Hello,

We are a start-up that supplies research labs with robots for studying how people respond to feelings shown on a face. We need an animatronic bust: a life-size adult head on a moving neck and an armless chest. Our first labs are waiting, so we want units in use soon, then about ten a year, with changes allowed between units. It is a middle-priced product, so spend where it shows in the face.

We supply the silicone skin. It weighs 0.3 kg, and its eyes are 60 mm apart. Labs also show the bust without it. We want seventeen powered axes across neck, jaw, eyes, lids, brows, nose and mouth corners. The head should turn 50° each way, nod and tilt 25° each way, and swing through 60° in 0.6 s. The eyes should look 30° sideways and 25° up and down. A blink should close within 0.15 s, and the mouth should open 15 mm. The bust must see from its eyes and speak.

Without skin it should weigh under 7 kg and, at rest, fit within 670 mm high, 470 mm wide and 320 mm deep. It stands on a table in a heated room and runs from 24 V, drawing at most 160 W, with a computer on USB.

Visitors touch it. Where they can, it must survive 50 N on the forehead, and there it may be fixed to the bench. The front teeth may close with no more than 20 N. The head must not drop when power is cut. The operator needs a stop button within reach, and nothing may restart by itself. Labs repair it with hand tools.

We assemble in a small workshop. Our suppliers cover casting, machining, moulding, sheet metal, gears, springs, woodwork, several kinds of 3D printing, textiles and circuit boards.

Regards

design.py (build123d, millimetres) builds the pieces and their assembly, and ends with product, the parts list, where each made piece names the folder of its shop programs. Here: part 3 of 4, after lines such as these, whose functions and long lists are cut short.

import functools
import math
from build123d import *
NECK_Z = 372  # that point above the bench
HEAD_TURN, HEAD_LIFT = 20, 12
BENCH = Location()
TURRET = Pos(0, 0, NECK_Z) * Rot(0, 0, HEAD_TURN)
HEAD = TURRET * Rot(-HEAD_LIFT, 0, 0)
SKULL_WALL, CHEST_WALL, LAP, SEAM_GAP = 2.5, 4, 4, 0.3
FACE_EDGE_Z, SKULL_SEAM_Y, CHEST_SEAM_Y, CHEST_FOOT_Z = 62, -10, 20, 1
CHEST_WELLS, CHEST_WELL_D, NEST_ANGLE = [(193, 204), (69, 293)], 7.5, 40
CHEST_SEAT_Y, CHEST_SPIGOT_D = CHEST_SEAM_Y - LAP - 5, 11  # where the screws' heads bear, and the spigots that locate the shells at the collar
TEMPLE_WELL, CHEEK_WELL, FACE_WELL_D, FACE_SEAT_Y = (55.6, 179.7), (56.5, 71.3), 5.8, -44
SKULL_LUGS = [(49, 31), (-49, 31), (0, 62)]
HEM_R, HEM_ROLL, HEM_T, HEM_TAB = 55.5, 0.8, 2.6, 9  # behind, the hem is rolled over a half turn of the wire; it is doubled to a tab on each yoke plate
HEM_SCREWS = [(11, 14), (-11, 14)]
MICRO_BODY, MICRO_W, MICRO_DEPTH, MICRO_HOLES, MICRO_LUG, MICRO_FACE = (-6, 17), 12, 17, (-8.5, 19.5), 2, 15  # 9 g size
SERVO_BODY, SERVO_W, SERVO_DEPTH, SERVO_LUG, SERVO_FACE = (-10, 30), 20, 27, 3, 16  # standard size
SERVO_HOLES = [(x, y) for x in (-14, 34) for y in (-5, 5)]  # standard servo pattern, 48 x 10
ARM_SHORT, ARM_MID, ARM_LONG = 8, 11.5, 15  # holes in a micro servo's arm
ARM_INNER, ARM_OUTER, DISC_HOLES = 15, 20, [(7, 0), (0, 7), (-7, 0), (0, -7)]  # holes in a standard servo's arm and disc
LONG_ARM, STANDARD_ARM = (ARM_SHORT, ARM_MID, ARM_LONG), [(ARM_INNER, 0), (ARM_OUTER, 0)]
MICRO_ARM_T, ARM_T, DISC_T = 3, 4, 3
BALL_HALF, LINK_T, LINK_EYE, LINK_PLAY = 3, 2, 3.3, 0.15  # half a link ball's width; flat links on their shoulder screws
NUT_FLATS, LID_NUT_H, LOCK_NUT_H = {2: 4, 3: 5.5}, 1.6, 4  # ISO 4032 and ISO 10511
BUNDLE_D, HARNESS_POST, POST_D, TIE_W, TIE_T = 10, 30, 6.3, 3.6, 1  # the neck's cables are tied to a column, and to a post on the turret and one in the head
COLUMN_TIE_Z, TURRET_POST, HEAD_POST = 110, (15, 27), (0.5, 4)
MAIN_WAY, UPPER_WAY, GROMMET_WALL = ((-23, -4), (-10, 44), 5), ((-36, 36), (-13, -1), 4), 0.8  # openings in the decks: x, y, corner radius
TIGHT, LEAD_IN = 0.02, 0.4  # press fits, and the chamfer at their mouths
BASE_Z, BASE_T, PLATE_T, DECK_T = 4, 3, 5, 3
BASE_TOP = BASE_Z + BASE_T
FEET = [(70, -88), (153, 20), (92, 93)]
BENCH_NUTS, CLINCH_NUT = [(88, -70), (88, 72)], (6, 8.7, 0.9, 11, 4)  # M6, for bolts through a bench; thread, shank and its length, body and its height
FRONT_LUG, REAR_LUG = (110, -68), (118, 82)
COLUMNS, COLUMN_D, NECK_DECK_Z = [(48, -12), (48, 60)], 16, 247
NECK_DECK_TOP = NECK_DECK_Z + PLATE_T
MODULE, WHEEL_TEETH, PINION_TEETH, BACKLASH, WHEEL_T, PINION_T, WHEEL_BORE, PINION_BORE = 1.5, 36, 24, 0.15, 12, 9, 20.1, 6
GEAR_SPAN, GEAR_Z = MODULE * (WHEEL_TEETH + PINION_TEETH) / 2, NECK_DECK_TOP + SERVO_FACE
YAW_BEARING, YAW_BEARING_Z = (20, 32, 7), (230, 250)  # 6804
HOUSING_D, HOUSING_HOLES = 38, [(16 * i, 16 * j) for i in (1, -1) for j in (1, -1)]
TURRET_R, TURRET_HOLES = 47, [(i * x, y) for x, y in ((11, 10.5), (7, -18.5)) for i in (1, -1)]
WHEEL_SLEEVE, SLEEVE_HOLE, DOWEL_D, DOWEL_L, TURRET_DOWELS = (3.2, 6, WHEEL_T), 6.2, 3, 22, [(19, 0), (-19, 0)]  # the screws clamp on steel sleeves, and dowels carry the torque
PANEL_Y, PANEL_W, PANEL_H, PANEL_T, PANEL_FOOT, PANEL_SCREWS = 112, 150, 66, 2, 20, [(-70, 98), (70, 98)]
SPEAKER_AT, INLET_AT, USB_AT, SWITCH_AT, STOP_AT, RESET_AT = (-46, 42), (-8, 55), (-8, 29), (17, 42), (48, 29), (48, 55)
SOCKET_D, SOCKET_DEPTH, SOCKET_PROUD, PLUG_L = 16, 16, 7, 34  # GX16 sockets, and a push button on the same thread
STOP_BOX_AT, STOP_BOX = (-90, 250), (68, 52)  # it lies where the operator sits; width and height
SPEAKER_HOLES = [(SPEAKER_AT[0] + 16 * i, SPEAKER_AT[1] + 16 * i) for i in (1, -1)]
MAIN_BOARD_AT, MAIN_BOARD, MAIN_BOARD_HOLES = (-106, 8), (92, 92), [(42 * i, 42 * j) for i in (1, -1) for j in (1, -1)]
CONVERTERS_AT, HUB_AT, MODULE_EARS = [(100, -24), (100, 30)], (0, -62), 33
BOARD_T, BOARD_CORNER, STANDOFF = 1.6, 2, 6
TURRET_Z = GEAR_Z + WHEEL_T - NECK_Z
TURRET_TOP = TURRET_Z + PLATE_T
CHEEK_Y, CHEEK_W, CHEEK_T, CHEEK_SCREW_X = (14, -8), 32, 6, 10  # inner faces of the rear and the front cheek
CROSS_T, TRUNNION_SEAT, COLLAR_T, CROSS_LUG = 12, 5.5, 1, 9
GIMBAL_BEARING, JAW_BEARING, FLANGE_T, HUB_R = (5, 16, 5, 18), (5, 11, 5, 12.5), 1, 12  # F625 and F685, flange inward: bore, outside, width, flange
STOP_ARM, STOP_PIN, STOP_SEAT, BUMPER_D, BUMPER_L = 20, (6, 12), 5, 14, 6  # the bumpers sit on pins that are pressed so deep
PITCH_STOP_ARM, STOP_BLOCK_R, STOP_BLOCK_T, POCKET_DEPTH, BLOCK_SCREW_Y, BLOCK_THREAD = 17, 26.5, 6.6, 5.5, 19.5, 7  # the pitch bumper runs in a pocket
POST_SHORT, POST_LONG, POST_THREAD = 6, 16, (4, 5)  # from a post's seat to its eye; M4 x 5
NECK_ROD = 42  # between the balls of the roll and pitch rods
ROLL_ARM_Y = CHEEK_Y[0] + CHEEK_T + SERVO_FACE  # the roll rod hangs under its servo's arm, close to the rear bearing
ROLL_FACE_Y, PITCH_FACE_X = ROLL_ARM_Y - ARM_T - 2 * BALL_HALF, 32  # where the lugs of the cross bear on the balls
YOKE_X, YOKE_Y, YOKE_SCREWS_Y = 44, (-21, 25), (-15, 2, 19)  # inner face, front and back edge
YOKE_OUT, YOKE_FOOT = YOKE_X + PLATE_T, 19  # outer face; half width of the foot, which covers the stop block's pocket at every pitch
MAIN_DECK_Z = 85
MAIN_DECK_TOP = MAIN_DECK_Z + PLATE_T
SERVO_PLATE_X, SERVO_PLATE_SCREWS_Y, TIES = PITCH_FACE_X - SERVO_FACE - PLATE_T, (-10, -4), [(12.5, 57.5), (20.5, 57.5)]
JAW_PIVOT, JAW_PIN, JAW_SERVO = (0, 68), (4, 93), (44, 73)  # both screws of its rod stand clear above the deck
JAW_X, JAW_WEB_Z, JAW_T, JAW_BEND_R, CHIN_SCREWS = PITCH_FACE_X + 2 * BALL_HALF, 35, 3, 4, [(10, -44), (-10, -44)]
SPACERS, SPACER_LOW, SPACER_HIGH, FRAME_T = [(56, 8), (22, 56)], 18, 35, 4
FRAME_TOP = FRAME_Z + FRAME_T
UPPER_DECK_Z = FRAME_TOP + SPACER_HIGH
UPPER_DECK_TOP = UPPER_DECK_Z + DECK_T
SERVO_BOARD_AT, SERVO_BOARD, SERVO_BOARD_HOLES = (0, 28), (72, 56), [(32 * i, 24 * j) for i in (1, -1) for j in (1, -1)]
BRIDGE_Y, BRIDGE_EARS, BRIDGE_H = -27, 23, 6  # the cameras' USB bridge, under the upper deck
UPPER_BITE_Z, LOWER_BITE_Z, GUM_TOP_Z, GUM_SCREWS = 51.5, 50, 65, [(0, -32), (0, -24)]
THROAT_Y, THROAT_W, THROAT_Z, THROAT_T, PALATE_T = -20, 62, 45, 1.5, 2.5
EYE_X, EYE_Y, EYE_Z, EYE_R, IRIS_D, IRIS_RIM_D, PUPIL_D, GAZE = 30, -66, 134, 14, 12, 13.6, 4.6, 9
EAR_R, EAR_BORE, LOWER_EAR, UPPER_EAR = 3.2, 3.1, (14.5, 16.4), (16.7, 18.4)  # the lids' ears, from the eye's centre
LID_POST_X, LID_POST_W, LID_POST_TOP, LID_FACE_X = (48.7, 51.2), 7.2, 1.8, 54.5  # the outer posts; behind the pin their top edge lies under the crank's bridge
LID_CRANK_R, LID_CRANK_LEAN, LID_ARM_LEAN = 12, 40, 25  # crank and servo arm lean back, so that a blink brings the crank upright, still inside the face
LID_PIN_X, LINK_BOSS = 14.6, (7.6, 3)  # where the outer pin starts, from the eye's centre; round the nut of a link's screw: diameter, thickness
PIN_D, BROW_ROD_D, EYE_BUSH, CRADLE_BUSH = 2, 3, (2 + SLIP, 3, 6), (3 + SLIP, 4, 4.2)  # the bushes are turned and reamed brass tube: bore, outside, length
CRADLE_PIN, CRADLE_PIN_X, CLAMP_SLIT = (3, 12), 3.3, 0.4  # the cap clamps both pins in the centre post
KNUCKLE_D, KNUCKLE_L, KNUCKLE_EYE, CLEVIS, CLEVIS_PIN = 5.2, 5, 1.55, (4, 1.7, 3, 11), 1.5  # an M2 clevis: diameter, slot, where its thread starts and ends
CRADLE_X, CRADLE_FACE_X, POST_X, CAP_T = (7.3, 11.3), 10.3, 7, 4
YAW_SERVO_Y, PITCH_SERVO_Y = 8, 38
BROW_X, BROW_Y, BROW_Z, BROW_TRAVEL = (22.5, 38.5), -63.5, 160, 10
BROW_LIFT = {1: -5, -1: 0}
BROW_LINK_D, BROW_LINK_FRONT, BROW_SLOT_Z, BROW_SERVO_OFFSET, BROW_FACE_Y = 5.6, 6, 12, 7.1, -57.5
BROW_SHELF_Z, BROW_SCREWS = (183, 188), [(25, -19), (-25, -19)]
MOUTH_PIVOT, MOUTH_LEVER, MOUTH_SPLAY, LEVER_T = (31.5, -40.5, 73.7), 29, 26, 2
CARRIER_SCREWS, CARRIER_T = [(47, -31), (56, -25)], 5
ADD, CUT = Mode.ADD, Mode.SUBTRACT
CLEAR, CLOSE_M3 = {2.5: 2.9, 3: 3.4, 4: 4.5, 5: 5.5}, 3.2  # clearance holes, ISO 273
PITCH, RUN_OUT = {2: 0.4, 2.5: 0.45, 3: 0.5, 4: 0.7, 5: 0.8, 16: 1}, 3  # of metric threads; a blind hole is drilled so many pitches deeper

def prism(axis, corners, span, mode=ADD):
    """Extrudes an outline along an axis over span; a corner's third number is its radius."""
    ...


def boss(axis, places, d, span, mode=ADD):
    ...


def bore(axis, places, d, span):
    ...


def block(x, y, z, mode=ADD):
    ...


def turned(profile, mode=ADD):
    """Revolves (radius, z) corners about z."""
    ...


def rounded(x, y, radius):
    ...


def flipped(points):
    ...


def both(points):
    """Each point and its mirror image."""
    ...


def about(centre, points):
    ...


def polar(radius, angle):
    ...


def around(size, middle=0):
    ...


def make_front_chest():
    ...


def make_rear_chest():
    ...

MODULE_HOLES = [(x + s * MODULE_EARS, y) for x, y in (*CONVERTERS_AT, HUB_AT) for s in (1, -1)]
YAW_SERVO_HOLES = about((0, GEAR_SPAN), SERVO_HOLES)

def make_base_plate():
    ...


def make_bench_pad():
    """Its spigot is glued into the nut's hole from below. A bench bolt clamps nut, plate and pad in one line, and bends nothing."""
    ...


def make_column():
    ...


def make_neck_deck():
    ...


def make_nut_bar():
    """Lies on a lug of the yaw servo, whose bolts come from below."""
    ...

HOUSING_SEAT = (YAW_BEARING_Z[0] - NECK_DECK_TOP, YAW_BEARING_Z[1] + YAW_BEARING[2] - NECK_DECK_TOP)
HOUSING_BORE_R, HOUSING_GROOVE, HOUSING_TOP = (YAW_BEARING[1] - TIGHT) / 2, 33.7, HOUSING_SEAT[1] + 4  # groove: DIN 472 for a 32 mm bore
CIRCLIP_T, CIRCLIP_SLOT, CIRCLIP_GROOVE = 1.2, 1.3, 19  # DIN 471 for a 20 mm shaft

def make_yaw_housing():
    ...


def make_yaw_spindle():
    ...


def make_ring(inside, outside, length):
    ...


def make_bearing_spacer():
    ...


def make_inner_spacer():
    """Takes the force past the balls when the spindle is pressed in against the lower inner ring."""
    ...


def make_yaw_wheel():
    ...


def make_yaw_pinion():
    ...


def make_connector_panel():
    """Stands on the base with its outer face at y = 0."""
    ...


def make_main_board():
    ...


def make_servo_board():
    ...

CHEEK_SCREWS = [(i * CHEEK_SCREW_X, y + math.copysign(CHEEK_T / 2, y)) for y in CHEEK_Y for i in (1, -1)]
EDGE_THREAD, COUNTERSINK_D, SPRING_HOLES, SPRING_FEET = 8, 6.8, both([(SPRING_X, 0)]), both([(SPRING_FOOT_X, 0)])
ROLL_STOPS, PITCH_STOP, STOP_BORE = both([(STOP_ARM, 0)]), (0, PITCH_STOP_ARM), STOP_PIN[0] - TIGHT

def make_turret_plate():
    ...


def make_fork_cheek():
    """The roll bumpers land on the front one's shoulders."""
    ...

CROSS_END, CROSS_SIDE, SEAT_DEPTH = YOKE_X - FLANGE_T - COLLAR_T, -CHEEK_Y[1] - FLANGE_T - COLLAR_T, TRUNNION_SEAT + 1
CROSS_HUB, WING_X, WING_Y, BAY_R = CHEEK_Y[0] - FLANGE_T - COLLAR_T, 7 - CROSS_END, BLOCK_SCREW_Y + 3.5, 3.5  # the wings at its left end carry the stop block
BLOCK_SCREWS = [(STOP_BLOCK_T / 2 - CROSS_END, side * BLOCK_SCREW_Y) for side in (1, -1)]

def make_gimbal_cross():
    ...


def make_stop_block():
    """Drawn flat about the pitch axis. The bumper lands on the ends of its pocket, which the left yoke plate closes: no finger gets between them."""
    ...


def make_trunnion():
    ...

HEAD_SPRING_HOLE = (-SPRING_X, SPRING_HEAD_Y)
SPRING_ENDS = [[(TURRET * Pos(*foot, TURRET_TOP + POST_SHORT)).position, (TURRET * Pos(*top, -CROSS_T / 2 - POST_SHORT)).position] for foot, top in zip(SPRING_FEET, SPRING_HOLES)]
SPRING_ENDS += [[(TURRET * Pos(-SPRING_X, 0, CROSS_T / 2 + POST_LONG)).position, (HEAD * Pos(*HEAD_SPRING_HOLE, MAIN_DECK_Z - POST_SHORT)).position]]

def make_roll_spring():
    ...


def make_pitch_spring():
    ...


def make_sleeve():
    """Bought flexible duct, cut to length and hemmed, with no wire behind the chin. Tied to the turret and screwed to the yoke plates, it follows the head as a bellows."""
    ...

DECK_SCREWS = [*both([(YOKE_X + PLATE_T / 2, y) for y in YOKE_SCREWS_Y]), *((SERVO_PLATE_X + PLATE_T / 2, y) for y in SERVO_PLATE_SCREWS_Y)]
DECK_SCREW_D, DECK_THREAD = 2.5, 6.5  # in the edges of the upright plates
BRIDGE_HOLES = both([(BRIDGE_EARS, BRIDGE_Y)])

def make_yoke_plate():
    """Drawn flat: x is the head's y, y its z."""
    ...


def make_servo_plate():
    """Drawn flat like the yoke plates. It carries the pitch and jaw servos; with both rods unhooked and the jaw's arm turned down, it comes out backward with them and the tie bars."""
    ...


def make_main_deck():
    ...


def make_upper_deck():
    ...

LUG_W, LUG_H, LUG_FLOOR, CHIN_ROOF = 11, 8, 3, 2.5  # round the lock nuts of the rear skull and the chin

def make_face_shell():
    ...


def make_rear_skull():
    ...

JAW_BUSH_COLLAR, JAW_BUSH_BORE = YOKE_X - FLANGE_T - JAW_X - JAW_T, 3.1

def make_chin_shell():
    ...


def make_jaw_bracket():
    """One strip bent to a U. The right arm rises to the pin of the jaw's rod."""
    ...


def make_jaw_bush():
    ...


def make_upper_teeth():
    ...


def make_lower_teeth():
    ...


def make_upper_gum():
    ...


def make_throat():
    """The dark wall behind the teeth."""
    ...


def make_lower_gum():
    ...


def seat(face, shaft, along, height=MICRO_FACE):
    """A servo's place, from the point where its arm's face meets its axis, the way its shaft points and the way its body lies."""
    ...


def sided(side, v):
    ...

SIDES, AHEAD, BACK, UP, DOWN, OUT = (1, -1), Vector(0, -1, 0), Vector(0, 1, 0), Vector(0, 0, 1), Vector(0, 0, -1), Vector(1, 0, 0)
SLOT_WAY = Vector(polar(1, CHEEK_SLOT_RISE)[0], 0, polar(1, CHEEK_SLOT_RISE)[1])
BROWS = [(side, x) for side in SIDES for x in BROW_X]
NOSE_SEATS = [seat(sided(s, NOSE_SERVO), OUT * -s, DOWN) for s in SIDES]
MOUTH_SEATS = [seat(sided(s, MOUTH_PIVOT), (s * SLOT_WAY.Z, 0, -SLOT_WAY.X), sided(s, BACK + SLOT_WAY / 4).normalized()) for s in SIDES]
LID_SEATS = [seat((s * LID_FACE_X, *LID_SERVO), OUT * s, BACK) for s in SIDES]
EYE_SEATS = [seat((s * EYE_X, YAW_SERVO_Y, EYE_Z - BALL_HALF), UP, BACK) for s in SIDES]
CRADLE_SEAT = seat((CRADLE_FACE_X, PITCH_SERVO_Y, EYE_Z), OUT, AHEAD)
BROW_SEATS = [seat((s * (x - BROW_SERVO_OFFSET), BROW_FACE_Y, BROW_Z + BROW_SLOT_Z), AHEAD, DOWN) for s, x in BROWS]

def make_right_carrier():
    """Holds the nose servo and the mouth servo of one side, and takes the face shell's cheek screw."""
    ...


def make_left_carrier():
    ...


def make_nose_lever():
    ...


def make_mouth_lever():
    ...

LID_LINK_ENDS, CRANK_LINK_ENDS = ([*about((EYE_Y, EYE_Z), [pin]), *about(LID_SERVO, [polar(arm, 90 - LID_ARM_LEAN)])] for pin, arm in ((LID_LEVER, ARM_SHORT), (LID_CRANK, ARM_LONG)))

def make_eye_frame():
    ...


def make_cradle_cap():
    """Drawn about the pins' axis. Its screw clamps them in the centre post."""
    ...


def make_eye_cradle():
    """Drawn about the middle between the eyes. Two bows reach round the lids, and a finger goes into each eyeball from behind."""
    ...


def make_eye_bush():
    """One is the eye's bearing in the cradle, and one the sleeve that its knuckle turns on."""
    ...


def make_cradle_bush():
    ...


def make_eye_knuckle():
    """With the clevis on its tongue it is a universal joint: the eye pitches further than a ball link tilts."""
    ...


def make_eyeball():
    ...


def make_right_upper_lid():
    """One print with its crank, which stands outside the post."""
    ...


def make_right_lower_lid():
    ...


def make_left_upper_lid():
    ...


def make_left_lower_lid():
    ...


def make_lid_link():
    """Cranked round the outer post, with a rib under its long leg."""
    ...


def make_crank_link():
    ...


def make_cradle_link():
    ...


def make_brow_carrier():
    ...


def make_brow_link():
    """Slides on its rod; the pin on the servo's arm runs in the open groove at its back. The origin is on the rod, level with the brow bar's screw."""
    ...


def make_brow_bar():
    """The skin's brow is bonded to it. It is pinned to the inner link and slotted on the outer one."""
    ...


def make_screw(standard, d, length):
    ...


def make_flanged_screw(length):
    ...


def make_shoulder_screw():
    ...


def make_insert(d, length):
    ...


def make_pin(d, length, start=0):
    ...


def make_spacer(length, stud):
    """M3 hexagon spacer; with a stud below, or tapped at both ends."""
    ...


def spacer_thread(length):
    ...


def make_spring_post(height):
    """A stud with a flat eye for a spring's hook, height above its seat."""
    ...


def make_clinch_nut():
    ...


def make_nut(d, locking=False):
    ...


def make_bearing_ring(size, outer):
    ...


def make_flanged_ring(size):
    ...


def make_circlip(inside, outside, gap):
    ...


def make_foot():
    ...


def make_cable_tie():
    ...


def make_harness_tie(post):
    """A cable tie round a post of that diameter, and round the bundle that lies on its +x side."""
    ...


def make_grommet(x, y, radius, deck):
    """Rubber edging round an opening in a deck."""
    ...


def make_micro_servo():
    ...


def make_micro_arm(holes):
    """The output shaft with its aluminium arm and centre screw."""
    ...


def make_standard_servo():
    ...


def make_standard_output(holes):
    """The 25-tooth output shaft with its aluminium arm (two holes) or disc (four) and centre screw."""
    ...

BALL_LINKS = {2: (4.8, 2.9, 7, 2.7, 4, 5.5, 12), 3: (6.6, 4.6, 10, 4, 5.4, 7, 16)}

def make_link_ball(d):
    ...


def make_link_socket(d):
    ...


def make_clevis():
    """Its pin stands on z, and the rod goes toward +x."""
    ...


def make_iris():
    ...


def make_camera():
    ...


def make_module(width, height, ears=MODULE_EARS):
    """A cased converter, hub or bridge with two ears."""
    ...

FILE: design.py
def make_panel_part(socket):
    """A panel socket or push button: the panel's face is z = 0."""
    r, proud = SOCKET_D / 2, SOCKET_PROUD
    with BuildPart() as part:
        turned([(0, -SOCKET_DEPTH), (r - 1.5, -SOCKET_DEPTH), (r - 1.5, -10), (r, -10), (r, 0), (r + 1.5, 0), (r + 1.5, 2), (r - 1, 2), (r - 1, proud - 1), (r - 2.5, proud), (0, proud)])
        if socket:
            bore("z", [(0, 0)], 10, (-4, proud))
    return part.part


def make_stop_plug():
    with BuildPart() as plug:
        turned([(0, -4), (4.9, -4), (4.9, SOCKET_PROUD), (9, SOCKET_PROUD), (9, 15), (7, 15), (7, PLUG_L - 6), (4, PLUG_L), (0, PLUG_L)])
    return plug.part


def make_stop_box():
    with BuildPart() as box:
        prism("z", rounded(around(STOP_BOX[0]), around(STOP_BOX[0]), 6), (0, STOP_BOX[1]))
        boss("y", [(0, STOP_AT[1])], 14, (-STOP_BOX[0] / 2 - 12, 0))  # gland
    return box.part


def make_stop_button():
    with BuildPart() as button:
        turned([(0, 0), (15, 0), (15, 12), (11, 12), (11, 20), (20, 20), (20, 28), (14, 32), (0, 33)])
    return button.part


def make_panel_nut(d):
    with BuildPart() as nut:
        prism("z", [polar(0.68 * d, 60 * k) for k in range(6)], (0, 3))
        bore("z", [(0, 0)], d, (0, 3))
    return nut.part


def make_rocker_switch():
    with BuildPart() as switch:
        block(around(19), around(12.7), (-11, 0))
        block(around(21), around(15), (0, 2))
        prism("y", [(-8.3, 2), (8.3, 2), (8.3, 5), (-8.3, 3)], around(10))
        for x in (-3.5, 3.5):
            block(around(0.8, x), around(4.8), (-17, -11))
    return switch.part


def make_speaker():
    with BuildPart() as speaker:
        prism("z", rounded(around(40), around(40), 4), (0, 2))
        turned([(0, 2), (18, 2), (11, 9), (11, 18), (0, 18)])
        turned([(0, 0), (17, 0), (6, 6), (0, 5)], CUT)
        bore("z", [(16 * i, 16 * j) for i in SIDES for j in SIDES], CLEAR[3], (0, 2))
    return speaker.part


# ---------------------------------------------------------------- where each copy stands; of a pair, the right one comes first
def on(frame, point, way=UP, x=None):
    """A place in a frame, with its z along way."""
    return frame * Location(Plane(Vector(point), x_dir=x, z_dir=way))


def row(frame, places, z, way=UP):
    return [on(frame, (x, y, z), way) for x, y in places]


def arm_on(frame, place, way):
    return on(frame, place.origin, place.z_dir, way)


def eye_centre(side):
    return Vector(side * EYE_X, EYE_Y, EYE_Z)


def copies(piece, name):
    return [place * piece for place in at[name]]


YAW_SEAT = seat((0, GEAR_SPAN, GEAR_Z), UP, OUT, SERVO_FACE)
ROLL_SEAT = seat((0, ROLL_ARM_Y, -NECK_ROD), BACK, DOWN, SERVO_FACE)

PITCH_SEAT = seat((PITCH_FACE_X, 0, NECK_ROD), OUT, BACK, SERVO_FACE)
JAW_SEAT = seat((PITCH_FACE_X, *JAW_SERVO), OUT, AHEAD, SERVO_FACE)
STANDARD_SEATS = [BENCH * Location(YAW_SEAT), TURRET * Location(ROLL_SEAT), HEAD * Location(PITCH_SEAT), HEAD * Location(JAW_SEAT)]
MICRO_SEATS = [*NOSE_SEATS, *MOUTH_SEATS, *LID_SEATS, CRADLE_SEAT, *EYE_SEATS, *BROW_SEATS]
PINION_TURN = -90 + 180 / PINION_TEETH - (HEAD_TURN - 90) * WHEEL_TEETH / PINION_TEETH  # puts its teeth into the wheel's gaps
PINION = Pos(0, GEAR_SPAN, GEAR_Z) * Rot(0, 0, PINION_TURN)
PITCH_WAY, GAZE_WAY = Vector(0, *polar(1, HEAD_LIFT)), Vector(*polar(1, GAZE), 0)
MOUTH_WAYS = [sided(s, SLOT_WAY * polar(1, MOUTH_SPLAY)[1] + AHEAD * polar(1, MOUTH_SPLAY)[0]) for s in SIDES]
BROW_WAYS = [Vector(s * math.sqrt(ARM_SHORT**2 - BROW_LIFT[s] ** 2), 0, BROW_LIFT[s]) for s, _ in BROWS]
BROW_POINTS = [Vector(s * x, BROW_Y, BROW_Z + BROW_LIFT[s]) for s, x in BROWS]
BROW_PINS = [p + AHEAD * BROW_LINK_FRONT for p in BROW_POINTS]
LID_PINS = [[Vector(s * x, *end) for x, end in zip((EYE_X + LOWER_EAR[1], LID_FACE_X), LID_LINK_ENDS)] for s in SIDES]  # of each link: at the lid, and at the servo's arm
CRANK_PINS = [[Vector(s * LID_FACE_X, *end) for end in CRANK_LINK_ENDS] for s in SIDES]
CRADLE_PINS = [Vector(CRADLE_FACE_X, y, EYE_Z - ARM_LONG) for y in (EYE_Y, PITCH_SERVO_Y)]
EYES = [on(HEAD, eye_centre(s), UP * s, GAZE_WAY * s) for s in SIDES]

# Pushrods: frame, the ball on the servo's arm, the ball on what it drives, and the way of the screws through each.
BALL_X, BALL_Y = PITCH_FACE_X + BALL_HALF, ROLL_FACE_Y + BALL_HALF
NECK_RODS = [
    (TURRET, Vector(-ARM_OUTER, BALL_Y, -NECK_ROD), Vector(-ARM_OUTER, BALL_Y, 0), AHEAD, BACK),
    (HEAD, Vector(BALL_X, 0, NECK_ROD) + PITCH_WAY * ARM_OUTER, OUT * BALL_X + PITCH_WAY * ARM_OUTER, OUT, OUT),
    (HEAD, Vector(BALL_X, *JAW_SERVO) + UP * ARM_OUTER, Vector(BALL_X, *JAW_PIN), OUT, -OUT),
]
KNUCKLES = [eye_centre(s) + GAZE_WAY * s * ARM_SHORT for s in SIDES]
EYE_RODS = [(HEAD, Vector(p.X, p.Y + YAW_SERVO_Y - EYE_Y, p.Z), p + BACK * KNUCKLE_L, UP, OUT * s) for s, p in zip(SIDES, KNUCKLES)]  # a ball at the arm, a clevis at the eye
NECK_ROD_L, EYE_ROD_L = 25, 57


def rod_ends(rods):
    return [place for frame, a, b, u, v in rods for place in (on(frame, a, u, b - a), on(frame, b, v, a - b))]


def rod_middles(rods, length):
    return [on(frame, (a + b) / 2 + (b - a).normalized() * length / 2, b - a) for frame, a, b, _, _ in rods]


def on_panel(places, y, way):
    return [on(BENCH, (x, y, z), way, UP) for x, z in places]


LINK_ENDS, CLEVISES = rod_ends(EYE_RODS)[::2], rod_ends(EYE_RODS)[1::2]
BALL_SCREWS, ROD_SCREWS = ([p * Pos(0, 0, BALL_HALF) for p in ends] for ends in (LINK_ENDS, rod_ends(NECK_RODS)))
STOP_PINS = [*(on(TURRET, (x, STOP_SEAT - CROSS_SIDE, z), AHEAD) for x, z in ROLL_STOPS), on(HEAD, (-YOKE_X - STOP_SEAT, *PITCH_STOP), OUT)]
LEVER_ARMS = [arm_on(HEAD, place, way) for place, way in zip((*NOSE_SEATS, *MOUTH_SEATS), (AHEAD, AHEAD, *MOUTH_WAYS))]
GIMBAL_SEATS = [on(TURRET, way * reach, way) for way, reach in ((BACK, CROSS_HUB), (AHEAD, CROSS_SIDE), (OUT, CROSS_END), (-OUT, CROSS_END))]
JAW_SEATS = [on(HEAD, (s * (JAW_X + JAW_T), *JAW_PIVOT), OUT * s) for s in SIDES]
MAIN_POSTS, SERVO_POSTS = about(MAIN_BOARD_AT, MAIN_BOARD_HOLES), about(SERVO_BOARD_AT, SERVO_BOARD_HOLES)
CHEST_LUGS, FACE_WELLS = both([FRONT_LUG, REAR_LUG]), both([TEMPLE_WELL, CHEEK_WELL])

at = {
    # chest and base
    "Front chest": [Rot(0, 0, NEST_ANGLE)],
    "Rear chest": [Rot(0, 0, NEST_ANGLE)],
    "Chest screw": [on(BENCH, (x, CHEST_SEAT_Y, z), AHEAD) for x, z in both(CHEST_WELLS)],
    "Chest insert": [*(on(BENCH, (x, CHEST_SEAM_Y - LAP - SEAM_GAP, z), AHEAD) for x, z in both(CHEST_WELLS)), *row(BENCH, CHEST_LUGS, BASE_TOP, DOWN)],
    "Base screw": row(BENCH, CHEST_LUGS, BASE_Z, DOWN),
    "Base plate": [Pos(0, 0, BASE_Z)],
    "Foot": row(BENCH, both(FEET), BASE_Z),
    "Bench nut": row(BENCH, both(BENCH_NUTS), BASE_TOP),
    "Bench pad": row(BENCH, both(BENCH_NUTS), BASE_Z),
    "Column": row(BENCH, both(COLUMNS), BASE_TOP),
    "Column screw": [*row(BENCH, both(COLUMNS), BASE_Z, DOWN), *row(BENCH, both(COLUMNS), NECK_DECK_TOP)],
    "Neck deck": [Pos(0, 0, NECK_DECK_Z)],
    # electrics
    "Main board": [Pos(*MAIN_BOARD_AT, BASE_TOP + STANDOFF)],
    "Servo board": [HEAD * Pos(*SERVO_BOARD_AT, UPPER_DECK_TOP + STANDOFF)],
    "Standoff": [*row(BENCH, MAIN_POSTS, BASE_TOP), *row(HEAD, SERVO_POSTS, UPPER_DECK_TOP)],
    "Board screw": [*row(BENCH, MAIN_POSTS, BASE_TOP + STANDOFF + BOARD_T), *row(HEAD, SERVO_POSTS, UPPER_DECK_TOP + STANDOFF + BOARD_T)],
    "Face converter": [Pos(*CONVERTERS_AT[0], BASE_TOP)],
    "Neck converter": [Pos(*CONVERTERS_AT[1], BASE_TOP)],
    "USB hub": [Pos(*HUB_AT, BASE_TOP)],
    "Camera bridge": [on(HEAD, (0, BRIDGE_Y, UPPER_DECK_Z), DOWN, OUT)],
    "Module screw": [*row(BENCH, [*MODULE_HOLES, *PANEL_SCREWS], BASE_TOP + PANEL_T), *row(HEAD, BRIDGE_HOLES, UPPER_DECK_Z - PANEL_T, DOWN)],
    "Connector panel": [Pos(0, PANEL_Y, BASE_TOP)],
    "Power inlet": on_panel([INLET_AT], PANEL_Y, BACK),
    "USB socket": on_panel([USB_AT], PANEL_Y, BACK),
    "Stop socket": on_panel([STOP_AT], PANEL_Y, BACK),
    "Reset button": on_panel([RESET_AT], PANEL_Y, BACK),
    "Panel nut": on_panel([INLET_AT, USB_AT, STOP_AT, RESET_AT], PANEL_Y - PANEL_T, AHEAD),
    "Stop box": [Pos(*STOP_BOX_AT)],
    "Stop button": [Pos(*STOP_BOX_AT, STOP_BOX[1])],
    "Power switch": on_panel([SWITCH_AT], PANEL_Y, BACK),
    "Loudspeaker": on_panel([SPEAKER_AT], PANEL_Y - PANEL_T, AHEAD),
    "Speaker screw": on_panel(SPEAKER_HOLES, PANEL_Y, BACK),
    "Lock nut": [*on_panel(SPEAKER_HOLES, PANEL_Y - PANEL_T - 2, AHEAD), *(on(HEAD, (x, y, JAW_WEB_Z - CHIN_ROOF), DOWN, BACK) for x, y in CHIN_SCREWS),
                 *(HEAD * Pos(x, y, MAIN_DECK_TOP + LUG_FLOOR) for x, y in SKULL_LUGS)],
    "Column tie": [Pos(*flipped(COLUMNS)[0], COLUMN_TIE_Z)],
    "Harness post": [TURRET * Pos(*TURRET_POST, TURRET_TOP), on(HEAD, (*HEAD_POST, MAIN_DECK_TOP), UP, -OUT)],
    "Main grommet": [HEAD * Pos(0, 0, MAIN_DECK_Z)],
    "Upper grommet": [HEAD * Pos(0, 0, UPPER_DECK_Z)],
    # neck
    "Neck servo": STANDARD_SEATS[:3],
    "Jaw servo": STANDARD_SEATS[3:],
    "Servo bolt": [place * Pos(x, y, SERVO_LUG) for place in STANDARD_SEATS[1:] for x, y in SERVO_HOLES],
    "Yaw bolt": row(BENCH, YAW_SERVO_HOLES, NECK_DECK_Z, DOWN),
    "Nut bar": [Pos(x, GEAR_SPAN, NECK_DECK_TOP + SERVO_LUG) for x, _ in SERVO_HOLES[::2]],
    "Neck servo disc": [PINION * Pos(0, 0, -SERVO_FACE)],
    "Neck servo arm": [arm_on(TURRET, ROLL_SEAT, -OUT), arm_on(HEAD, PITCH_SEAT, PITCH_WAY)],
    "Jaw servo arm": [arm_on(HEAD, JAW_SEAT, UP)],
    "Yaw pinion": [PINION],
    "Pinion screw": row(PINION, DISC_HOLES, PINION_T),
    "Yaw housing": [Pos(0, 0, NECK_DECK_TOP)],
    "Housing screw": row(BENCH, HOUSING_HOLES, NECK_DECK_Z, DOWN),
    "Yaw bearing": [Pos(0, 0, z) for z in YAW_BEARING_Z],
    "Bearing spacer": [Pos(0, 0, YAW_BEARING_Z[0] + YAW_BEARING[2])],
    "Yaw spindle": [TURRET * Pos(0, 0, GEAR_Z - NECK_Z)],
    "Circlip": [Pos(0, 0, YAW_BEARING_Z[0] - CIRCLIP_T)],
    "Housing circlip": [Pos(0, 0, NECK_DECK_TOP + HOUSING_SEAT[1])],
    "Turret plate": [TURRET * Pos(0, 0, TURRET_Z)],
    "Turret screw": row(TURRET, TURRET_HOLES, TURRET_TOP),
    "Wheel sleeve": row(TURRET, TURRET_HOLES, TURRET_Z - WHEEL_T),
    "Turret dowel": row(TURRET, TURRET_DOWELS, TURRET_TOP - DOWEL_L),
    "Fork cheek": [on(TURRET, (0, y, 0), AHEAD, OUT) for y in (CHEEK_Y[0] + CHEEK_T, CHEEK_Y[1])],
    "Cheek screw": row(TURRET, CHEEK_SCREWS, TURRET_Z + 0.04, DOWN),
    "Gimbal cross": [TURRET],
    "Trunnion": GIMBAL_SEATS,
    "Gimbal bearing": [place * Pos(0, 0, COLLAR_T) for place in GIMBAL_SEATS],
    "Rod end": rod_ends(NECK_RODS),
    "Neck rod": rod_middles(NECK_RODS, NECK_ROD_L),
    "Rod screw": ROD_SCREWS,
    "Stop pin": STOP_PINS,
    "Bumper": [place * Pos(0, 0, STOP_PIN[1] - BUMPER_L) for place in STOP_PINS],
    "Stop block": [on(TURRET, (STOP_BLOCK_T - CROSS_END, 0, 0), -OUT, AHEAD)],
    "Block screw": row(TURRET, BLOCK_SCREWS, -CROSS_T / 2, DOWN),
    "Spring post": [*row(TURRET, SPRING_FEET, TURRET_TOP), *row(TURRET, SPRING_HOLES, -CROSS_T / 2, DOWN), *row(HEAD, [HEAD_SPRING_HOLE], MAIN_DECK_Z, DOWN)],
    "Long post": row(TURRET, SPRING_HOLES[1:], CROSS_T / 2),
    "Roll spring": [on(BENCH, p, q - p) for p, q in SPRING_ENDS[:2]],
    "Pitch spring": [on(BENCH, p, q - p) for p, q in SPRING_ENDS[2:]],
    "Neck sleeve": [TURRET],
    "Cable tie": [TURRET * Pos(0, 0, TURRET_Z + 0.1)],
    "Hem screw": [on(HEAD, (s * (YOKE_OUT + HEM_T), y, z), OUT * s) for s in SIDES for y, z in HEM_SCREWS],
    # head frame and jaw
    "Yoke plate": [on(HEAD, (x, 0, 0), OUT, BACK) for x in (YOKE_X, -YOKE_OUT)],
    "Servo plate": [on(HEAD, (SERVO_PLATE_X, 0, 0), OUT, BACK)],
    "Tie bar": [on(HEAD, (-YOKE_X, y, z), OUT) for y, z in TIES],
    "Tie screw": [on(HEAD, (x, y, z), way) for x, way in ((-YOKE_OUT, -OUT), (SERVO_PLATE_X + PLATE_T, OUT)) for y, z in TIES],
    "Main deck": [HEAD * Pos(0, 0, MAIN_DECK_Z)],
    "Deck screw": row(HEAD, DECK_SCREWS, MAIN_DECK_TOP),
    "Low spacer": row(HEAD, both(SPACERS), MAIN_DECK_TOP),
    "High spacer": row(HEAD, both(SPACERS), FRAME_TOP),
    "Upper deck": [HEAD * Pos(0, 0, UPPER_DECK_Z)],
    "Upper screw": [*row(HEAD, both(SPACERS), UPPER_DECK_TOP), *row(HEAD, BROW_SCREWS, UPPER_DECK_TOP + FRAME_T), *row(HEAD, [*CARRIER_SCREWS, *flipped(CARRIER_SCREWS)], MAIN_DECK_TOP + CARRIER_T)],
    "Jaw bush": JAW_SEATS,
    "Jaw bearing": [place * Pos(0, 0, JAW_BUSH_COLLAR) for place in JAW_SEATS],
    "Jaw screw": [place * Pos(0, 0, JAW_BUSH_COLLAR + JAW_BEARING[2]) for place in JAW_SEATS],
    "Chin screw": row(HEAD, CHIN_SCREWS, JAW_WEB_Z + JAW_T + 2.5),
    "Skull screw": row(HEAD, SKULL_LUGS, MAIN_DECK_Z, DOWN),
    "Gum screw": [*row(HEAD, GUM_SCREWS, MAIN_DECK_TOP), *row(HEAD, GUM_SCREWS, GUM_TOP_Z - PALATE_T - THROAT_T, DOWN)],
    "Face insert": [on(HEAD, (x, FACE_SEAT_Y, z), AHEAD) for x, z in FACE_WELLS],
    "Face screw": [on(HEAD, (x, FACE_SEAT_Y - 3, z), AHEAD) for x, z in FACE_WELLS],
    "Head": [HEAD],
    # face drives
    "Micro servo": [HEAD * Location(place) for place in MICRO_SEATS],
    "Servo screw": [HEAD * Location(place) * Pos(x, 0, MICRO_LUG) for place in MICRO_SEATS for x in MICRO_HOLES],
    "Long arm": [*LEVER_ARMS, *(arm_on(HEAD, place, (0, *polar(1, 90 - LID_ARM_LEAN))) for place in LID_SEATS), arm_on(HEAD, CRADLE_SEAT, DOWN)],
    "Short arm": [*(arm_on(HEAD, place, GAZE_WAY * s) for place, s in zip(EYE_SEATS, SIDES)), *(arm_on(HEAD, place, way) for place, way in zip(BROW_SEATS, BROW_WAYS))],
    "Nose lever": [place * Pos(0, 0, MICRO_FACE) for place in LEVER_ARMS[:2]],
    "Mouth lever": [place * Pos(0, 0, MICRO_FACE) for place in LEVER_ARMS[2:]],
    "Lever screw": [place * Pos(r, 0, MICRO_FACE + LEVER_T) for place in LEVER_ARMS for r in (ARM_SHORT, ARM_LONG)],
    "Eye cradle": [HEAD * Pos(eye_centre(0))],
    "Cradle pin": [on(HEAD, eye_centre(0) + OUT * s * CRADLE_PIN_X, OUT * s) for s in SIDES],
    "Cradle bush": [on(HEAD, eye_centre(0) + OUT * s * CRADLE_X[1], OUT * -s) for s in SIDES],
    "Cap screw": [HEAD * Pos(eye_centre(0) + UP * CAP_T)],
    "Cradle link": [on(HEAD, CRADLE_PINS[0] + OUT * LINK_PLAY, OUT, BACK)],
    "Eye bush": [HEAD * Pos(p + DOWN * EYE_BUSH[2] / 2) for p in (*map(eye_centre, SIDES), *KNUCKLES)],
    "Eye knuckle": [HEAD * Pos(p) for p in KNUCKLES],
    "Clevis": CLEVISES,
    "Clevis pin": [place * Pos(0, 0, -CLEVIS[0] / 2) for place in CLEVISES],
    "Eyeball": EYES,
    "Eye pin": [place * Pos(0, 0, -12) for place in EYES],
    "Right eye": [HEAD * Pos(eye_centre(1))],
    "Left eye": [HEAD * Pos(eye_centre(-1))],
    "Lid pin": [on(HEAD, eye_centre(s) + OUT * s * LID_PIN_X, OUT * s) for s in SIDES],
    **{name: [on(HEAD, a + OUT * s * LINK_PLAY, OUT * s, (0, b.Y - a.Y, b.Z - a.Z)) for s, (a, b) in zip(SIDES, pins)] for name, pins in (("Lid link", LID_PINS), ("Crank link", CRANK_PINS))},
    "Link end": LINK_ENDS,
    "Eye rod": [on(place, (CLEVIS[2] + 2, 0, 0), -OUT) for place in CLEVISES],
    "Ball screw": BALL_SCREWS,
    "Eye screw": [on(HEAD, p + UP * s * EYE_BUSH[2] / 2, UP * s) for s, p in zip(SIDES, KNUCKLES)],
    "Brow rod": [HEAD * Pos(p.X, p.Y, BROW_SHELF_Z[1] - 36) for p in BROW_POINTS],
    "Brow link": [HEAD * Pos(p) for p in BROW_POINTS],
    "Crank pin": [on(HEAD, place.origin + AHEAD * MICRO_FACE + way, AHEAD) for place, way in zip(BROW_SEATS, BROW_WAYS)],
    "Brow bar": [on(HEAD, p + AHEAD * (LINK_PLAY + LINK_T * (s < 0)), AHEAD * s, OUT * s) for s, p in zip(SIDES, BROW_PINS[::2])],
}
at["Rod nut"], at["Link nut"] = ([on(place, (BALL_LINKS[d][6], 0, 0), OUT, BACK) for place in at[f"{kind} end"]] for kind, d in (("Rod", 3), ("Link", 2)))
at["Link nut"] += [on(place, (CLEVIS[3], 0, 0), OUT, BACK) for place in CLEVISES]
at["Shoulder screw"] = [*(on(HEAD, p, OUT * s) for s, pins in zip(SIDES, LID_PINS) for p in pins), *(on(HEAD, p, OUT) for p in CRADLE_PINS), *(on(HEAD, p, AHEAD) for p in BROW_PINS),
                        *(on(HEAD, p, OUT * s) for s, pins in zip(SIDES, CRANK_PINS) for p in pins)]
at["Lid nut"] = [on(HEAD, a + OUT * s * (LID_NUT_H - LINK_BOSS[1]), OUT * -s, BACK) for pins in (LID_PINS, CRANK_PINS) for s, (a, _) in zip(SIDES, pins)]
at["Harness tie"] = [post * Pos(0, 0, z) for post, z in zip(at["Harness post"], (HARNESS_POST - 6, 11))]
at["Link insert"] = [at["Shoulder screw"][k] for k in (4, 6, 7, 8, 9)]


# ---------------------------------------------------------------- words for the product's description
def named(name, *numbers):
    return [f"{name}-{n}" for n in numbers]


def spot(frame, point):
    return [round(v, 3) for v in (frame * Pos(Vector(point))).position]


def heading(frame, way):
    return [round(v, 5) for v in (Rot(frame.orientation) * Pos(Vector(way).normalized())).position]


def put(what, frame=None, way=UP, travel=40):
    """One step of assembly: what comes from that way."""
    step = {"put": [what] if isinstance(what, str) else what}
    return {**step, "from": heading(frame, way), "travel": travel} if frame is not None else step


def fit(name, *numbers, travel=20):
    """A step for each screw, pin or insert, along its own axis."""
    return [put(f"{name}-{n}", at[name][n - 1], UP, travel) for n in numbers]


def moved(what, frame, *moves):
    """One step of assembly in several straight moves, from its place outward."""
    return {**put(what), "path": [[round(move.length * v, 3) for v in heading(frame, move)] for move in moves]}


def tied(copy):
    return {"put": [copy], "in_place": "tied"}


def group(name, *steps):
    return {"group": name, "steps": list(steps)}


def hinge(name, on_body, moves, frame, point, axis, span=None, kind="hinge"):
    joint = {"name": name, "type": kind, "on": on_body, "moves": moves, "at": spot(frame, point), "axis": heading(frame, axis)}
    return {**joint, "range": span} if span else joint


def loop(a, b, frame, point, axis, **more):
    return {"between": [a, b], "at": spot(frame, point), "axis": heading(frame, axis), **more}


def cable(d, cores, *runs):
    """Cores side by side along runs of corners, each run (body, frame, corner, corner, ...). They go round every corner on four diameters."""
    corners = [(body, (frame * Pos(Vector(p))).position) for body, frame, *points in runs for p in points]
    legs, through, aside = [q - p for (_, p), (_, q) in zip(corners, corners[1:])], [], Vector(0, 0, 0)
    for k, (before, after) in enumerate(zip(legs, legs[1:]), 1):
        if (turn := before.get_angle(after)) < 1:
            continue
        aside = before.cross(after).normalized() * math.copysign(d, before.cross(after).dot(aside))
        reach = min(4 * d * math.tan(math.radians(turn) / 2), before.length * (0.49 if k > 1 else 0.9), after.length * (0.49 if k < len(legs) - 1 else 0.9))
        through += [(corners[k][0], corners[k][1] + leg.normalized() * reach * way, leg, aside) for leg, way in ((before, -1), (after, 1))]
    through = [(*corners[0], legs[0], through[0][3]), *through, (*corners[-1], legs[-1], aside)]
    return [{"d": d, "finish": finish, "through": [[body, spot(BENCH, p + aside * (n - (len(cores) - 1) / 2)), heading(BENCH, way)] for body, p, way, aside in through]}
            for n, finish in enumerate(cores)]


def made(folder, material, finish):
    return {"folder": folder, "material": material, "finish": finish}


def thread(d, start, end, male=False):
    return {"male": male, "d": d, "pitch": PITCH[d], "from": list(start), "to": list(end)}


def bearing(name, n):
    return [f"{name} bearing outer-{n}", f"{name} bearing inner-{n}"]


def micro(n):
    """A micro servo's case and output."""
    return [f"Micro servo-{n}", f"Long arm-{n}" if n <= 7 else f"Short arm-{n - 7}"]


def fit_micro(n, *moves):
    return [moved(micro(n), HEAD, *moves), *fit("Servo screw", 2 * n - 1, 2 * n)]


def rod_pair(n):
    """The ball links and lock nuts of a pushrod."""
    return [*named("Rod end", 2 * n - 1, 2 * n), *named("Rod nut", 2 * n - 1, 2 * n)]


def rod_group(name, n):
    """A threaded rod with a lock nut and a ball link screwed onto each end."""
    nuts = [put(f"Rod nut-{k}", at["Rod end"][k - 1], -OUT, 15) for k in (2 * n - 1, 2 * n)]
    ends = [put([f"Rod end-{k}", f"Rod ball-{k}"], at["Rod end"][k - 1], -OUT, 15) for k in (2 * n - 1, 2 * n)]
    return group(name, put(f"Neck rod-{n}"), *nuts, *ends)


if __name__ == "__main__":
    m3 = {length: make_screw("ISO4762", 3, length) for length in (5, 8, 10, 12, 14, 18, 22)}
    assembly = Compound(children=[
        *copies(make_base_plate(), "Base plate"),  # Base plate
        *copies(make_front_chest(), "Front chest"),  # Front chest
        *copies(make_rear_chest(), "Rear chest"),  # Rear chest
        *copies(make_screw("ISO4762", 4, 12), "Chest screw"),  # Chest screw
        *copies(make_insert(4, 8), "Chest insert"),  # Chest insert
        *copies(make_screw("ISO7380", 4, 10), "Base screw"),  # Base screw
        *copies(make_foot(), "Foot"),  # Foot
        *copies(make_clinch_nut(), "Bench nut"),  # Bench nut
        *copies(make_bench_pad(), "Bench pad"),  # Bench pad
        *copies(make_column(), "Column"),  # Column
        *copies(make_screw("ISO7380", 5, 16), "Column screw"),  # Column screw
        *copies(make_neck_deck(), "Neck deck"),  # Neck deck
        *copies(make_main_board(), "Main board"),  # Main board
        *copies(make_servo_board(), "Servo board"),  # Servo board
        *copies(make_spacer(STANDOFF, 4), "Standoff"),  # Standoff
        *copies(make_screw("ISO7380", 3, 6), "Board screw"),  # Board screw
        *copies(make_module(44, 22), "Face converter"),  # Face converter
        *copies(make_module(44, 22), "Neck converter"),  # Neck converter
        *copies(make_module(36, 14), "USB hub"),  # USB hub
        *copies(make_module(18, BRIDGE_H, BRIDGE_EARS), "Camera bridge"),  # Camera bridge
        *copies(m3[5], "Module screw"),  # Module screw
        *copies(make_connector_panel(), "Connector panel"),  # Connector panel
        *copies(make_panel_part(True), "Power inlet"),  # Power inlet
        *copies(make_panel_part(True), "USB socket"),  # USB socket
        *copies(make_panel_part(True), "Stop socket"),  # Stop socket
        *copies(make_stop_plug(), "Stop socket"),  # Stop plug
        *copies(make_stop_box(), "Stop box"),  # Stop box
        *copies(make_stop_button(), "Stop button"),  # Stop button
        *copies(make_panel_part(False), "Reset button"),  # Reset button
        *copies(make_panel_nut(SOCKET_D), "Panel nut"),  # Panel nut
        *copies(make_rocker_switch(), "Power switch"),  # Power switch
        *copies(make_speaker(), "Loudspeaker"),  # Loudspeaker
        *copies(make_screw("ISO7380", 3, 10), "Speaker screw"),  # Speaker screw
        *copies(make_nut(3, True), "Lock nut"),  # Lock nut
        *copies(make_harness_tie(COLUMN_D), "Column tie"),  # Column tie
        *copies(make_spacer(HARNESS_POST, 4), "Harness post"),  # Harness post
        *copies(make_harness_tie(POST_D), "Harness tie"),  # Harness tie
        *copies(make_grommet(*MAIN_WAY, PLATE_T), "Main grommet"),  # Main grommet
        *copies(make_grommet(*UPPER_WAY, DECK_T), "Upper grommet"),  # Upper grommet
        *copies(make_standard_servo(), "Neck servo"),  # Neck servo
        *copies(make_standard_servo(), "Jaw servo"),  # Jaw servo
        *copies(m3[8], "Servo bolt"),  # Servo bolt
        *copies(m3[12], "Yaw bolt"),  # Yaw bolt
        *copies(make_nut_bar(), "Nut bar"),  # Nut bar
        *copies(make_standard_output(DISC_HOLES), "Neck servo disc"),  # Neck servo disc
        *copies(make_standard_output(STANDARD_ARM), "Neck servo arm"),  # Neck servo arm
        *copies(make_standard_output(STANDARD_ARM), "Jaw servo arm"),  # Jaw servo arm
        *copies(make_yaw_pinion(), "Yaw pinion"),  # Yaw pinion
        *copies(make_screw("ISO7380", 3, 12), "Pinion screw"),  # Pinion screw
        *copies(make_yaw_housing(), "Yaw housing"),  # Yaw housing
        *copies(m3[10], "Housing screw"),  # Housing screw
        *copies(make_bearing_ring(YAW_BEARING, True), "Yaw bearing"),  # Yaw bearing outer
        *copies(make_bearing_ring(YAW_BEARING, False), "Yaw bearing"),  # Yaw bearing inner
        *copies(make_bearing_spacer(), "Bearing spacer"),  # Bearing spacer

        *copies(make_inner_spacer(), "Bearing spacer"),  # Inner spacer
        *copies(make_yaw_spindle(), "Yaw spindle"),  # Yaw spindle
        *copies(make_yaw_wheel(), "Yaw spindle"),  # Yaw wheel
        *copies(make_circlip(CIRCLIP_GROOVE, 23.6, 3), "Circlip"),  # Circlip
        *copies(make_circlip(28.9, HOUSING_GROOVE, 3), "Housing circlip"),  # Housing circlip
        *copies(make_turret_plate(), "Turret plate"),  # Turret plate
        *copies(m3[22], "Turret screw"),  # Turret screw
        *copies(make_ring(*WHEEL_SLEEVE), "Wheel sleeve"),  # Wheel sleeve
        *copies(make_pin(DOWEL_D, DOWEL_L), "Turret dowel"),  # Turret dowel
        *copies(make_fork_cheek(), "Fork cheek"),  # Fork cheek
        *copies(make_screw("ISO10642", 3, 12), "Cheek screw"),  # Cheek screw
        *copies(make_gimbal_cross(), "Gimbal cross"),  # Gimbal cross
        *copies(make_trunnion(), "Trunnion"),  # Trunnion
        *copies(make_flanged_ring(GIMBAL_BEARING), "Gimbal bearing"),  # Gimbal bearing outer
        *copies(make_bearing_ring(GIMBAL_BEARING, False), "Gimbal bearing"),  # Gimbal bearing inner
        *copies(make_link_socket(3), "Rod end"),  # Rod end
        *copies(make_link_ball(3), "Rod end"),  # Rod ball
        *copies(make_pin(3, NECK_ROD_L, -NECK_ROD_L), "Neck rod"),  # Neck rod
        *copies(make_nut(3), "Rod nut"),  # Rod nut
        *copies(m3[10], "Rod screw"),  # Rod screw
        *copies(make_pin(*STOP_PIN), "Stop pin"),  # Stop pin
        *copies(make_ring(STOP_PIN[0] - 4 * TIGHT, BUMPER_D, BUMPER_L), "Bumper"),  # Bumper
        *copies(make_stop_block(), "Stop block"),  # Stop block
        *copies(m3[18], "Block screw"),  # Block screw
        *copies(make_spring_post(POST_SHORT), "Spring post"),  # Spring post
        *copies(make_spring_post(POST_LONG), "Long post"),  # Long post
        *copies(make_roll_spring(), "Roll spring"),  # Roll spring
        *copies(make_pitch_spring(), "Pitch spring"),  # Pitch spring
        *copies(make_sleeve(), "Neck sleeve"),  # Neck sleeve
        *copies(make_cable_tie(), "Cable tie"),  # Cable tie
        *copies(make_flanged_screw(8), "Hem screw"),  # Hem screw
        *copies(make_yoke_plate(), "Yoke plate"),  # Yoke plate
        *copies(make_servo_plate(), "Servo plate"),  # Servo plate
        *copies(make_spacer(YOKE_X + SERVO_PLATE_X, 0), "Tie bar"),  # Tie bar
        *copies(make_screw("ISO7380", 3, 12), "Tie screw"),  # Tie screw
        *copies(make_main_deck(), "Main deck"),  # Main deck
        *copies(make_screw("ISO4762", DECK_SCREW_D, 10), "Deck screw"),  # Deck screw
        *copies(make_spacer(SPACER_LOW, 4), "Low spacer"),  # Low spacer
        *copies(make_spacer(SPACER_HIGH, 10), "High spacer"),  # High spacer
        *copies(make_upper_deck(), "Upper deck"),  # Upper deck
        *copies(m3[8], "Upper screw"),  # Upper screw
        *copies(make_jaw_bracket(), "Head"),  # Jaw bracket
        *copies(make_jaw_bush(), "Jaw bush"),  # Jaw bush
        *copies(make_flanged_ring(JAW_BEARING), "Jaw bearing"),  # Jaw bearing outer
        *copies(make_bearing_ring(JAW_BEARING, False), "Jaw bearing"),  # Jaw bearing inner
        *copies(make_flanged_screw(10), "Jaw screw"),  # Jaw screw
        *copies(make_chin_shell(), "Head"),  # Chin shell
        *copies(make_lower_gum(), "Head"),  # Lower gum
        *copies(make_lower_teeth(), "Head"),  # Lower teeth
        *copies(make_upper_gum(), "Head"),  # Upper gum
        *copies(make_upper_teeth(), "Head"),  # Upper teeth
        *copies(make_throat(), "Head"),  # Throat
        *copies(make_screw("TAPPING", 2.9, 13), "Gum screw"),  # Gum screw
        *copies(make_screw("ISO7380", 3, 14), "Chin screw"),  # Chin screw
        *copies(make_face_shell(), "Head"),  # Face shell
        *copies(make_rear_skull(), "Head"),  # Rear skull
        *copies(m3[14], "Skull screw"),  # Skull screw
        *copies(make_insert(2.5, 5), "Face insert"),  # Face insert
        *copies(make_screw("ISO4762", 2.5, 8), "Face screw"),  # Face screw
        *copies(make_right_carrier(), "Head"),  # Right carrier
        *copies(make_left_carrier(), "Head"),  # Left carrier
        *copies(make_micro_servo(), "Micro servo"),  # Micro servo
        *copies(make_micro_arm(LONG_ARM), "Long arm"),  # Long arm
        *copies(make_micro_arm(LONG_ARM[:1]), "Short arm"),  # Short arm
        *copies(make_screw("TAPPING", 2.2, 6.5), "Servo screw"),  # Servo screw
        *copies(make_nose_lever(), "Nose lever"),  # Nose lever
        *copies(make_mouth_lever(), "Mouth lever"),  # Mouth lever
        *copies(make_screw("ISO7045", 2, 5), "Lever screw"),  # Lever screw
        *copies(make_eye_frame(), "Head"),  # Eye frame
        *copies(make_eye_cradle(), "Eye cradle"),  # Eye cradle
        *copies(make_eye_bush(), "Eye bush"),  # Eye bush
        *copies(make_cradle_bush(), "Cradle bush"),  # Cradle bush
        *copies(make_pin(*CRADLE_PIN), "Cradle pin"),  # Cradle pin
        *copies(make_cradle_cap(), "Eye cradle"),  # Cradle cap
        *copies(make_screw("TAPPING", 2.2, 9.5), "Cap screw"),  # Cap screw
        *copies(make_cradle_link(), "Cradle link"),  # Cradle link
        *copies(make_eyeball(), "Eyeball"),  # Eyeball
        *copies(make_iris(), "Eyeball"),  # Iris
        *copies(make_camera(), "Eyeball"),  # Eye camera
        *copies(make_pin(PIN_D, 24), "Eye pin"),  # Eye pin
        *copies(make_eye_knuckle(), "Eye knuckle"),  # Eye knuckle
        *copies(make_clevis(), "Clevis"),  # Clevis
        *copies(make_pin(CLEVIS_PIN, CLEVIS[0]), "Clevis pin"),  # Clevis pin
        *copies(make_right_upper_lid(), "Right eye"),  # Right upper lid
        *copies(make_right_lower_lid(), "Right eye"),  # Right lower lid
        *copies(make_left_upper_lid(), "Left eye"),  # Left upper lid
        *copies(make_left_lower_lid(), "Left eye"),  # Left lower lid
        *copies(make_pin(*CRADLE_PIN), "Lid pin"),  # Lid pin
        *copies(make_crank_link(), "Crank link"),  # Crank link
        *copies(make_lid_link(), "Lid link"),  # Lid link
        *copies(make_nut(2), "Lid nut"),  # Lid nut
        *copies(make_link_socket(2), "Link end"),  # Link end
        *copies(make_link_ball(2), "Link end"),  # Link ball
        *copies(make_nut(2), "Link nut"),  # Link nut
        *copies(make_pin(2, EYE_ROD_L, -EYE_ROD_L), "Eye rod"),  # Eye rod
        *copies(make_screw("ISO7045", 2, 8), "Ball screw"),  # Ball screw
        *copies(make_screw("TAPPING", 2, 10), "Eye screw"),  # Eye screw
        *copies(make_shoulder_screw(), "Shoulder screw"),  # Shoulder screw
        *copies(make_insert(2, 3), "Link insert"),  # Link insert
        *copies(make_brow_carrier(), "Head"),  # Brow carrier
        *copies(make_pin(BROW_ROD_D, 36), "Brow rod"),  # Brow rod
        *copies(make_brow_link(), "Brow link"),  # Brow link
        *copies(make_screw("ISO4762", 2, 3), "Crank pin"),  # Crank pin
        *copies(make_brow_bar(), "Brow bar"),  # Brow bar
    ])

    WHITE, NYLON, BRIGHT, PLATE, BLACK, STEEL = "#eeede8 plastic", "#e4e2dc plastic", "aluminium", "aluminium 6061-T6", "black plastic", "steel"
    NECK_SERVO = "standard-size serial bus servo 35 kg cm, steel gears, 270 degrees, 7.4 V 3.5 A, reports position, load and temperature, overload and overheat cut-off"
    JAW_SERVO_NAME, MICRO_SERVO = "standard servo 6.5 kg cm, metal gears, 6 V 1.2 A", "micro servo 2.2 kg cm, metal gears, 6 V 0.7 A"
    STOP_UNIT, STOP_CONNECTOR = "emergency stop switch in its box, latching 40 mm mushroom, 1 NC, 24 V 10 A, 2 m lead", "panel socket GX16 with its cable plug, 3 pins, 24 V 5 A"
    output_threads = lambda holes, depth: [thread(3, (x, y, SERVO_FACE), (x, y, SERVO_FACE - depth)) for x, y in holes]
    arm_threads = lambda holes: [thread(2, (r, 0, MICRO_FACE), (r, 0, MICRO_FACE - MICRO_ARM_T)) for r in holes]
    socket_thread = lambda d: [thread(d, (BALL_LINKS[d][6], 0, 0), (BALL_LINKS[d][5], 0, 0))]
    panel_thread = lambda d: [thread(d, (0, 0, 0), (0, 0, -10), True)]

    def spacer(length, stud):
        lower = thread(3, (0, 0, 0), (0, 0, -stud), True) if stud else thread(3, (0, 0, 0), (0, 0, spacer_thread(length)))
        threads = [thread(3, (0, 0, length), (0, 0, length - spacer_thread(length))), lower]
        return {"bought": f"hexagon spacer M3 x {length}, " + ("male-female" if stud else "female-female"), "material": "aluminium", "finish": BRIGHT, "grams": round(0.07 * length, 1), "threads": threads}

    pieces = {
        "Front chest": made("front_chest", "PA12", WHITE),
        "Rear chest": made("rear_chest", "PA12", WHITE),
        "Face shell": made("face_shell", "resin", WHITE),
        "Rear skull": made("rear_skull", "resin", WHITE),
        "Chin shell": made("chin_shell", "resin", WHITE),
        "Eyeball": made("eyeball", "resin", "#f6f6f4 plastic"),
        "Right upper lid": made("right_upper_lid", "resin", NYLON),
        "Right lower lid": made("right_lower_lid", "resin", NYLON),
        "Left upper lid": made("left_upper_lid", "resin", NYLON),
        "Left lower lid": made("left_lower_lid", "resin", NYLON),
        "Upper teeth": made("upper_teeth", "resin", "#e6d2ac plastic"),
        "Lower teeth": made("lower_teeth", "resin", "#e6d2ac plastic"),
        "Upper gum": made("upper_gum", "resin", "#c0605e plastic"),
        "Lower gum": made("lower_gum", "resin", "#c0605e plastic"),
        "Throat": made("throat", "PA12", BLACK),
        "Right carrier": made("right_carrier", "PA12", "#77777a plastic"),
        "Left carrier": made("left_carrier", "PA12", "#77777a plastic"),
        "Eye frame": made("eye_frame", "PA12", "#77777a plastic"),
        "Eye cradle": made("eye_cradle", "PA12", "#77777a plastic"),
        "Cradle cap": made("cradle_cap", "PA12", "#77777a plastic"),
        "Eye knuckle": made("eye_knuckle", "PA12", "#77777a plastic"),
        "Lid link": made("lid_link", "PA12", NYLON),
        "Brow carrier": made("brow_carrier", "PA12", NYLON),
        "Brow link": made("brow_link", "PA12", NYLON),
        "Brow bar": made("brow_bar", "acrylic", "clear"),
        "Crank link": made("crank_link", "aluminium 5052-H32", BRIGHT),
        "Cradle link": made("cradle_link", "aluminium 5052-H32", BRIGHT),
        "Nose lever": made("nose_lever", "aluminium 5052-H32", "black anodised aluminium"),
        "Mouth lever": made("mouth_lever", "aluminium 5052-H32", "black anodised aluminium"),
        "Jaw bracket": made("jaw_bracket", "aluminium 5052-H32", BRIGHT),
        "Connector panel": made("connector_panel", "aluminium 5052-H32", BRIGHT),
        "Base plate": made("base_plate", "mild steel S235", "zinc steel"),
        "Bench pad": made("bench_pad", "free-cutting steel 11SMnPb30", "zinc steel"),
        "Column": made("column", PLATE, BRIGHT),
        "Neck deck": made("neck_deck", PLATE, BRIGHT),
        "Nut bar": made("nut_bar", PLATE, BRIGHT),
        "Turret plate": made("turret_plate", PLATE, BRIGHT),
        "Fork cheek": made("fork_cheek", PLATE, BRIGHT),
        "Yoke plate": made("yoke_plate", PLATE, BRIGHT),
        "Servo plate": made("servo_plate", PLATE, BRIGHT),
        "Main deck": made("main_deck", PLATE, BRIGHT),
        "Upper deck": made("upper_deck", PLATE, BRIGHT),
        "Gimbal cross": made("gimbal_cross", PLATE, BRIGHT),
        "Stop block": made("stop_block", PLATE, BRIGHT),
        "Yaw housing": made("yaw_housing", PLATE, BRIGHT),
        "Yaw spindle": made("yaw_spindle", PLATE, BRIGHT),
        "Bearing spacer": made("bearing_spacer", PLATE, BRIGHT),
        "Inner spacer": made("inner_spacer", PLATE, BRIGHT),
        "Trunnion": made("trunnion", "stainless steel 303", "stainless steel"),
        "Jaw bush": made("jaw_bush", "brass C360", "brass"),
        "Eye bush": made("eye_bush", "brass C260", "brass"),
        "Cradle bush": made("cradle_bush", "brass C260", "brass"),
        "Yaw wheel": made("yaw_wheel", "acetal (POM)", NYLON),
        "Yaw pinion": made("yaw_pinion", "brass C360", "brass"),
        "Roll spring": made("roll_spring", "spring steel", STEEL),
        "Pitch spring": made("pitch_spring", "spring steel", STEEL),
        "Main board": made("main_board", "FR4", "green plastic"),
        "Servo board": made("servo_board", "FR4", "green plastic"),
        "Neck servo": {"bought": NECK_SERVO, "finish": BLACK, "grams": 56},
        "Neck servo disc": {"bought": NECK_SERVO, "finish": BRIGHT, "material": "aluminium", "grams": 6, "threads": output_threads(DISC_HOLES, DISC_T)},
        "Neck servo arm": {"bought": NECK_SERVO, "finish": BRIGHT, "material": "aluminium", "grams": 6, "threads": output_threads(STANDARD_ARM, ARM_T)},
        "Jaw servo": {"bought": JAW_SERVO_NAME, "finish": BLACK, "grams": 52},
        "Jaw servo arm": {"bought": JAW_SERVO_NAME, "finish": BRIGHT, "material": "aluminium", "grams": 6, "threads": output_threads(STANDARD_ARM, ARM_T)},
        "Micro servo": {"bought": MICRO_SERVO, "finish": "#1c2030 plastic", "grams": 12},
        "Long arm": {"bought": MICRO_SERVO, "finish": BRIGHT, "material": "aluminium", "grams": 1.6, "threads": arm_threads(LONG_ARM)},
        "Short arm": {"bought": MICRO_SERVO, "finish": BRIGHT, "material": "aluminium", "grams": 1.4, "threads": arm_threads(LONG_ARM[:1])},
        "Rod end": {"bought": "ball link M3", "finish": BRIGHT, "material": "aluminium", "grams": 1.5, "threads": socket_thread(3)},
        "Rod ball": {"bought": "ball link M3", "finish": STEEL, "material": "steel", "grams": 0.9},
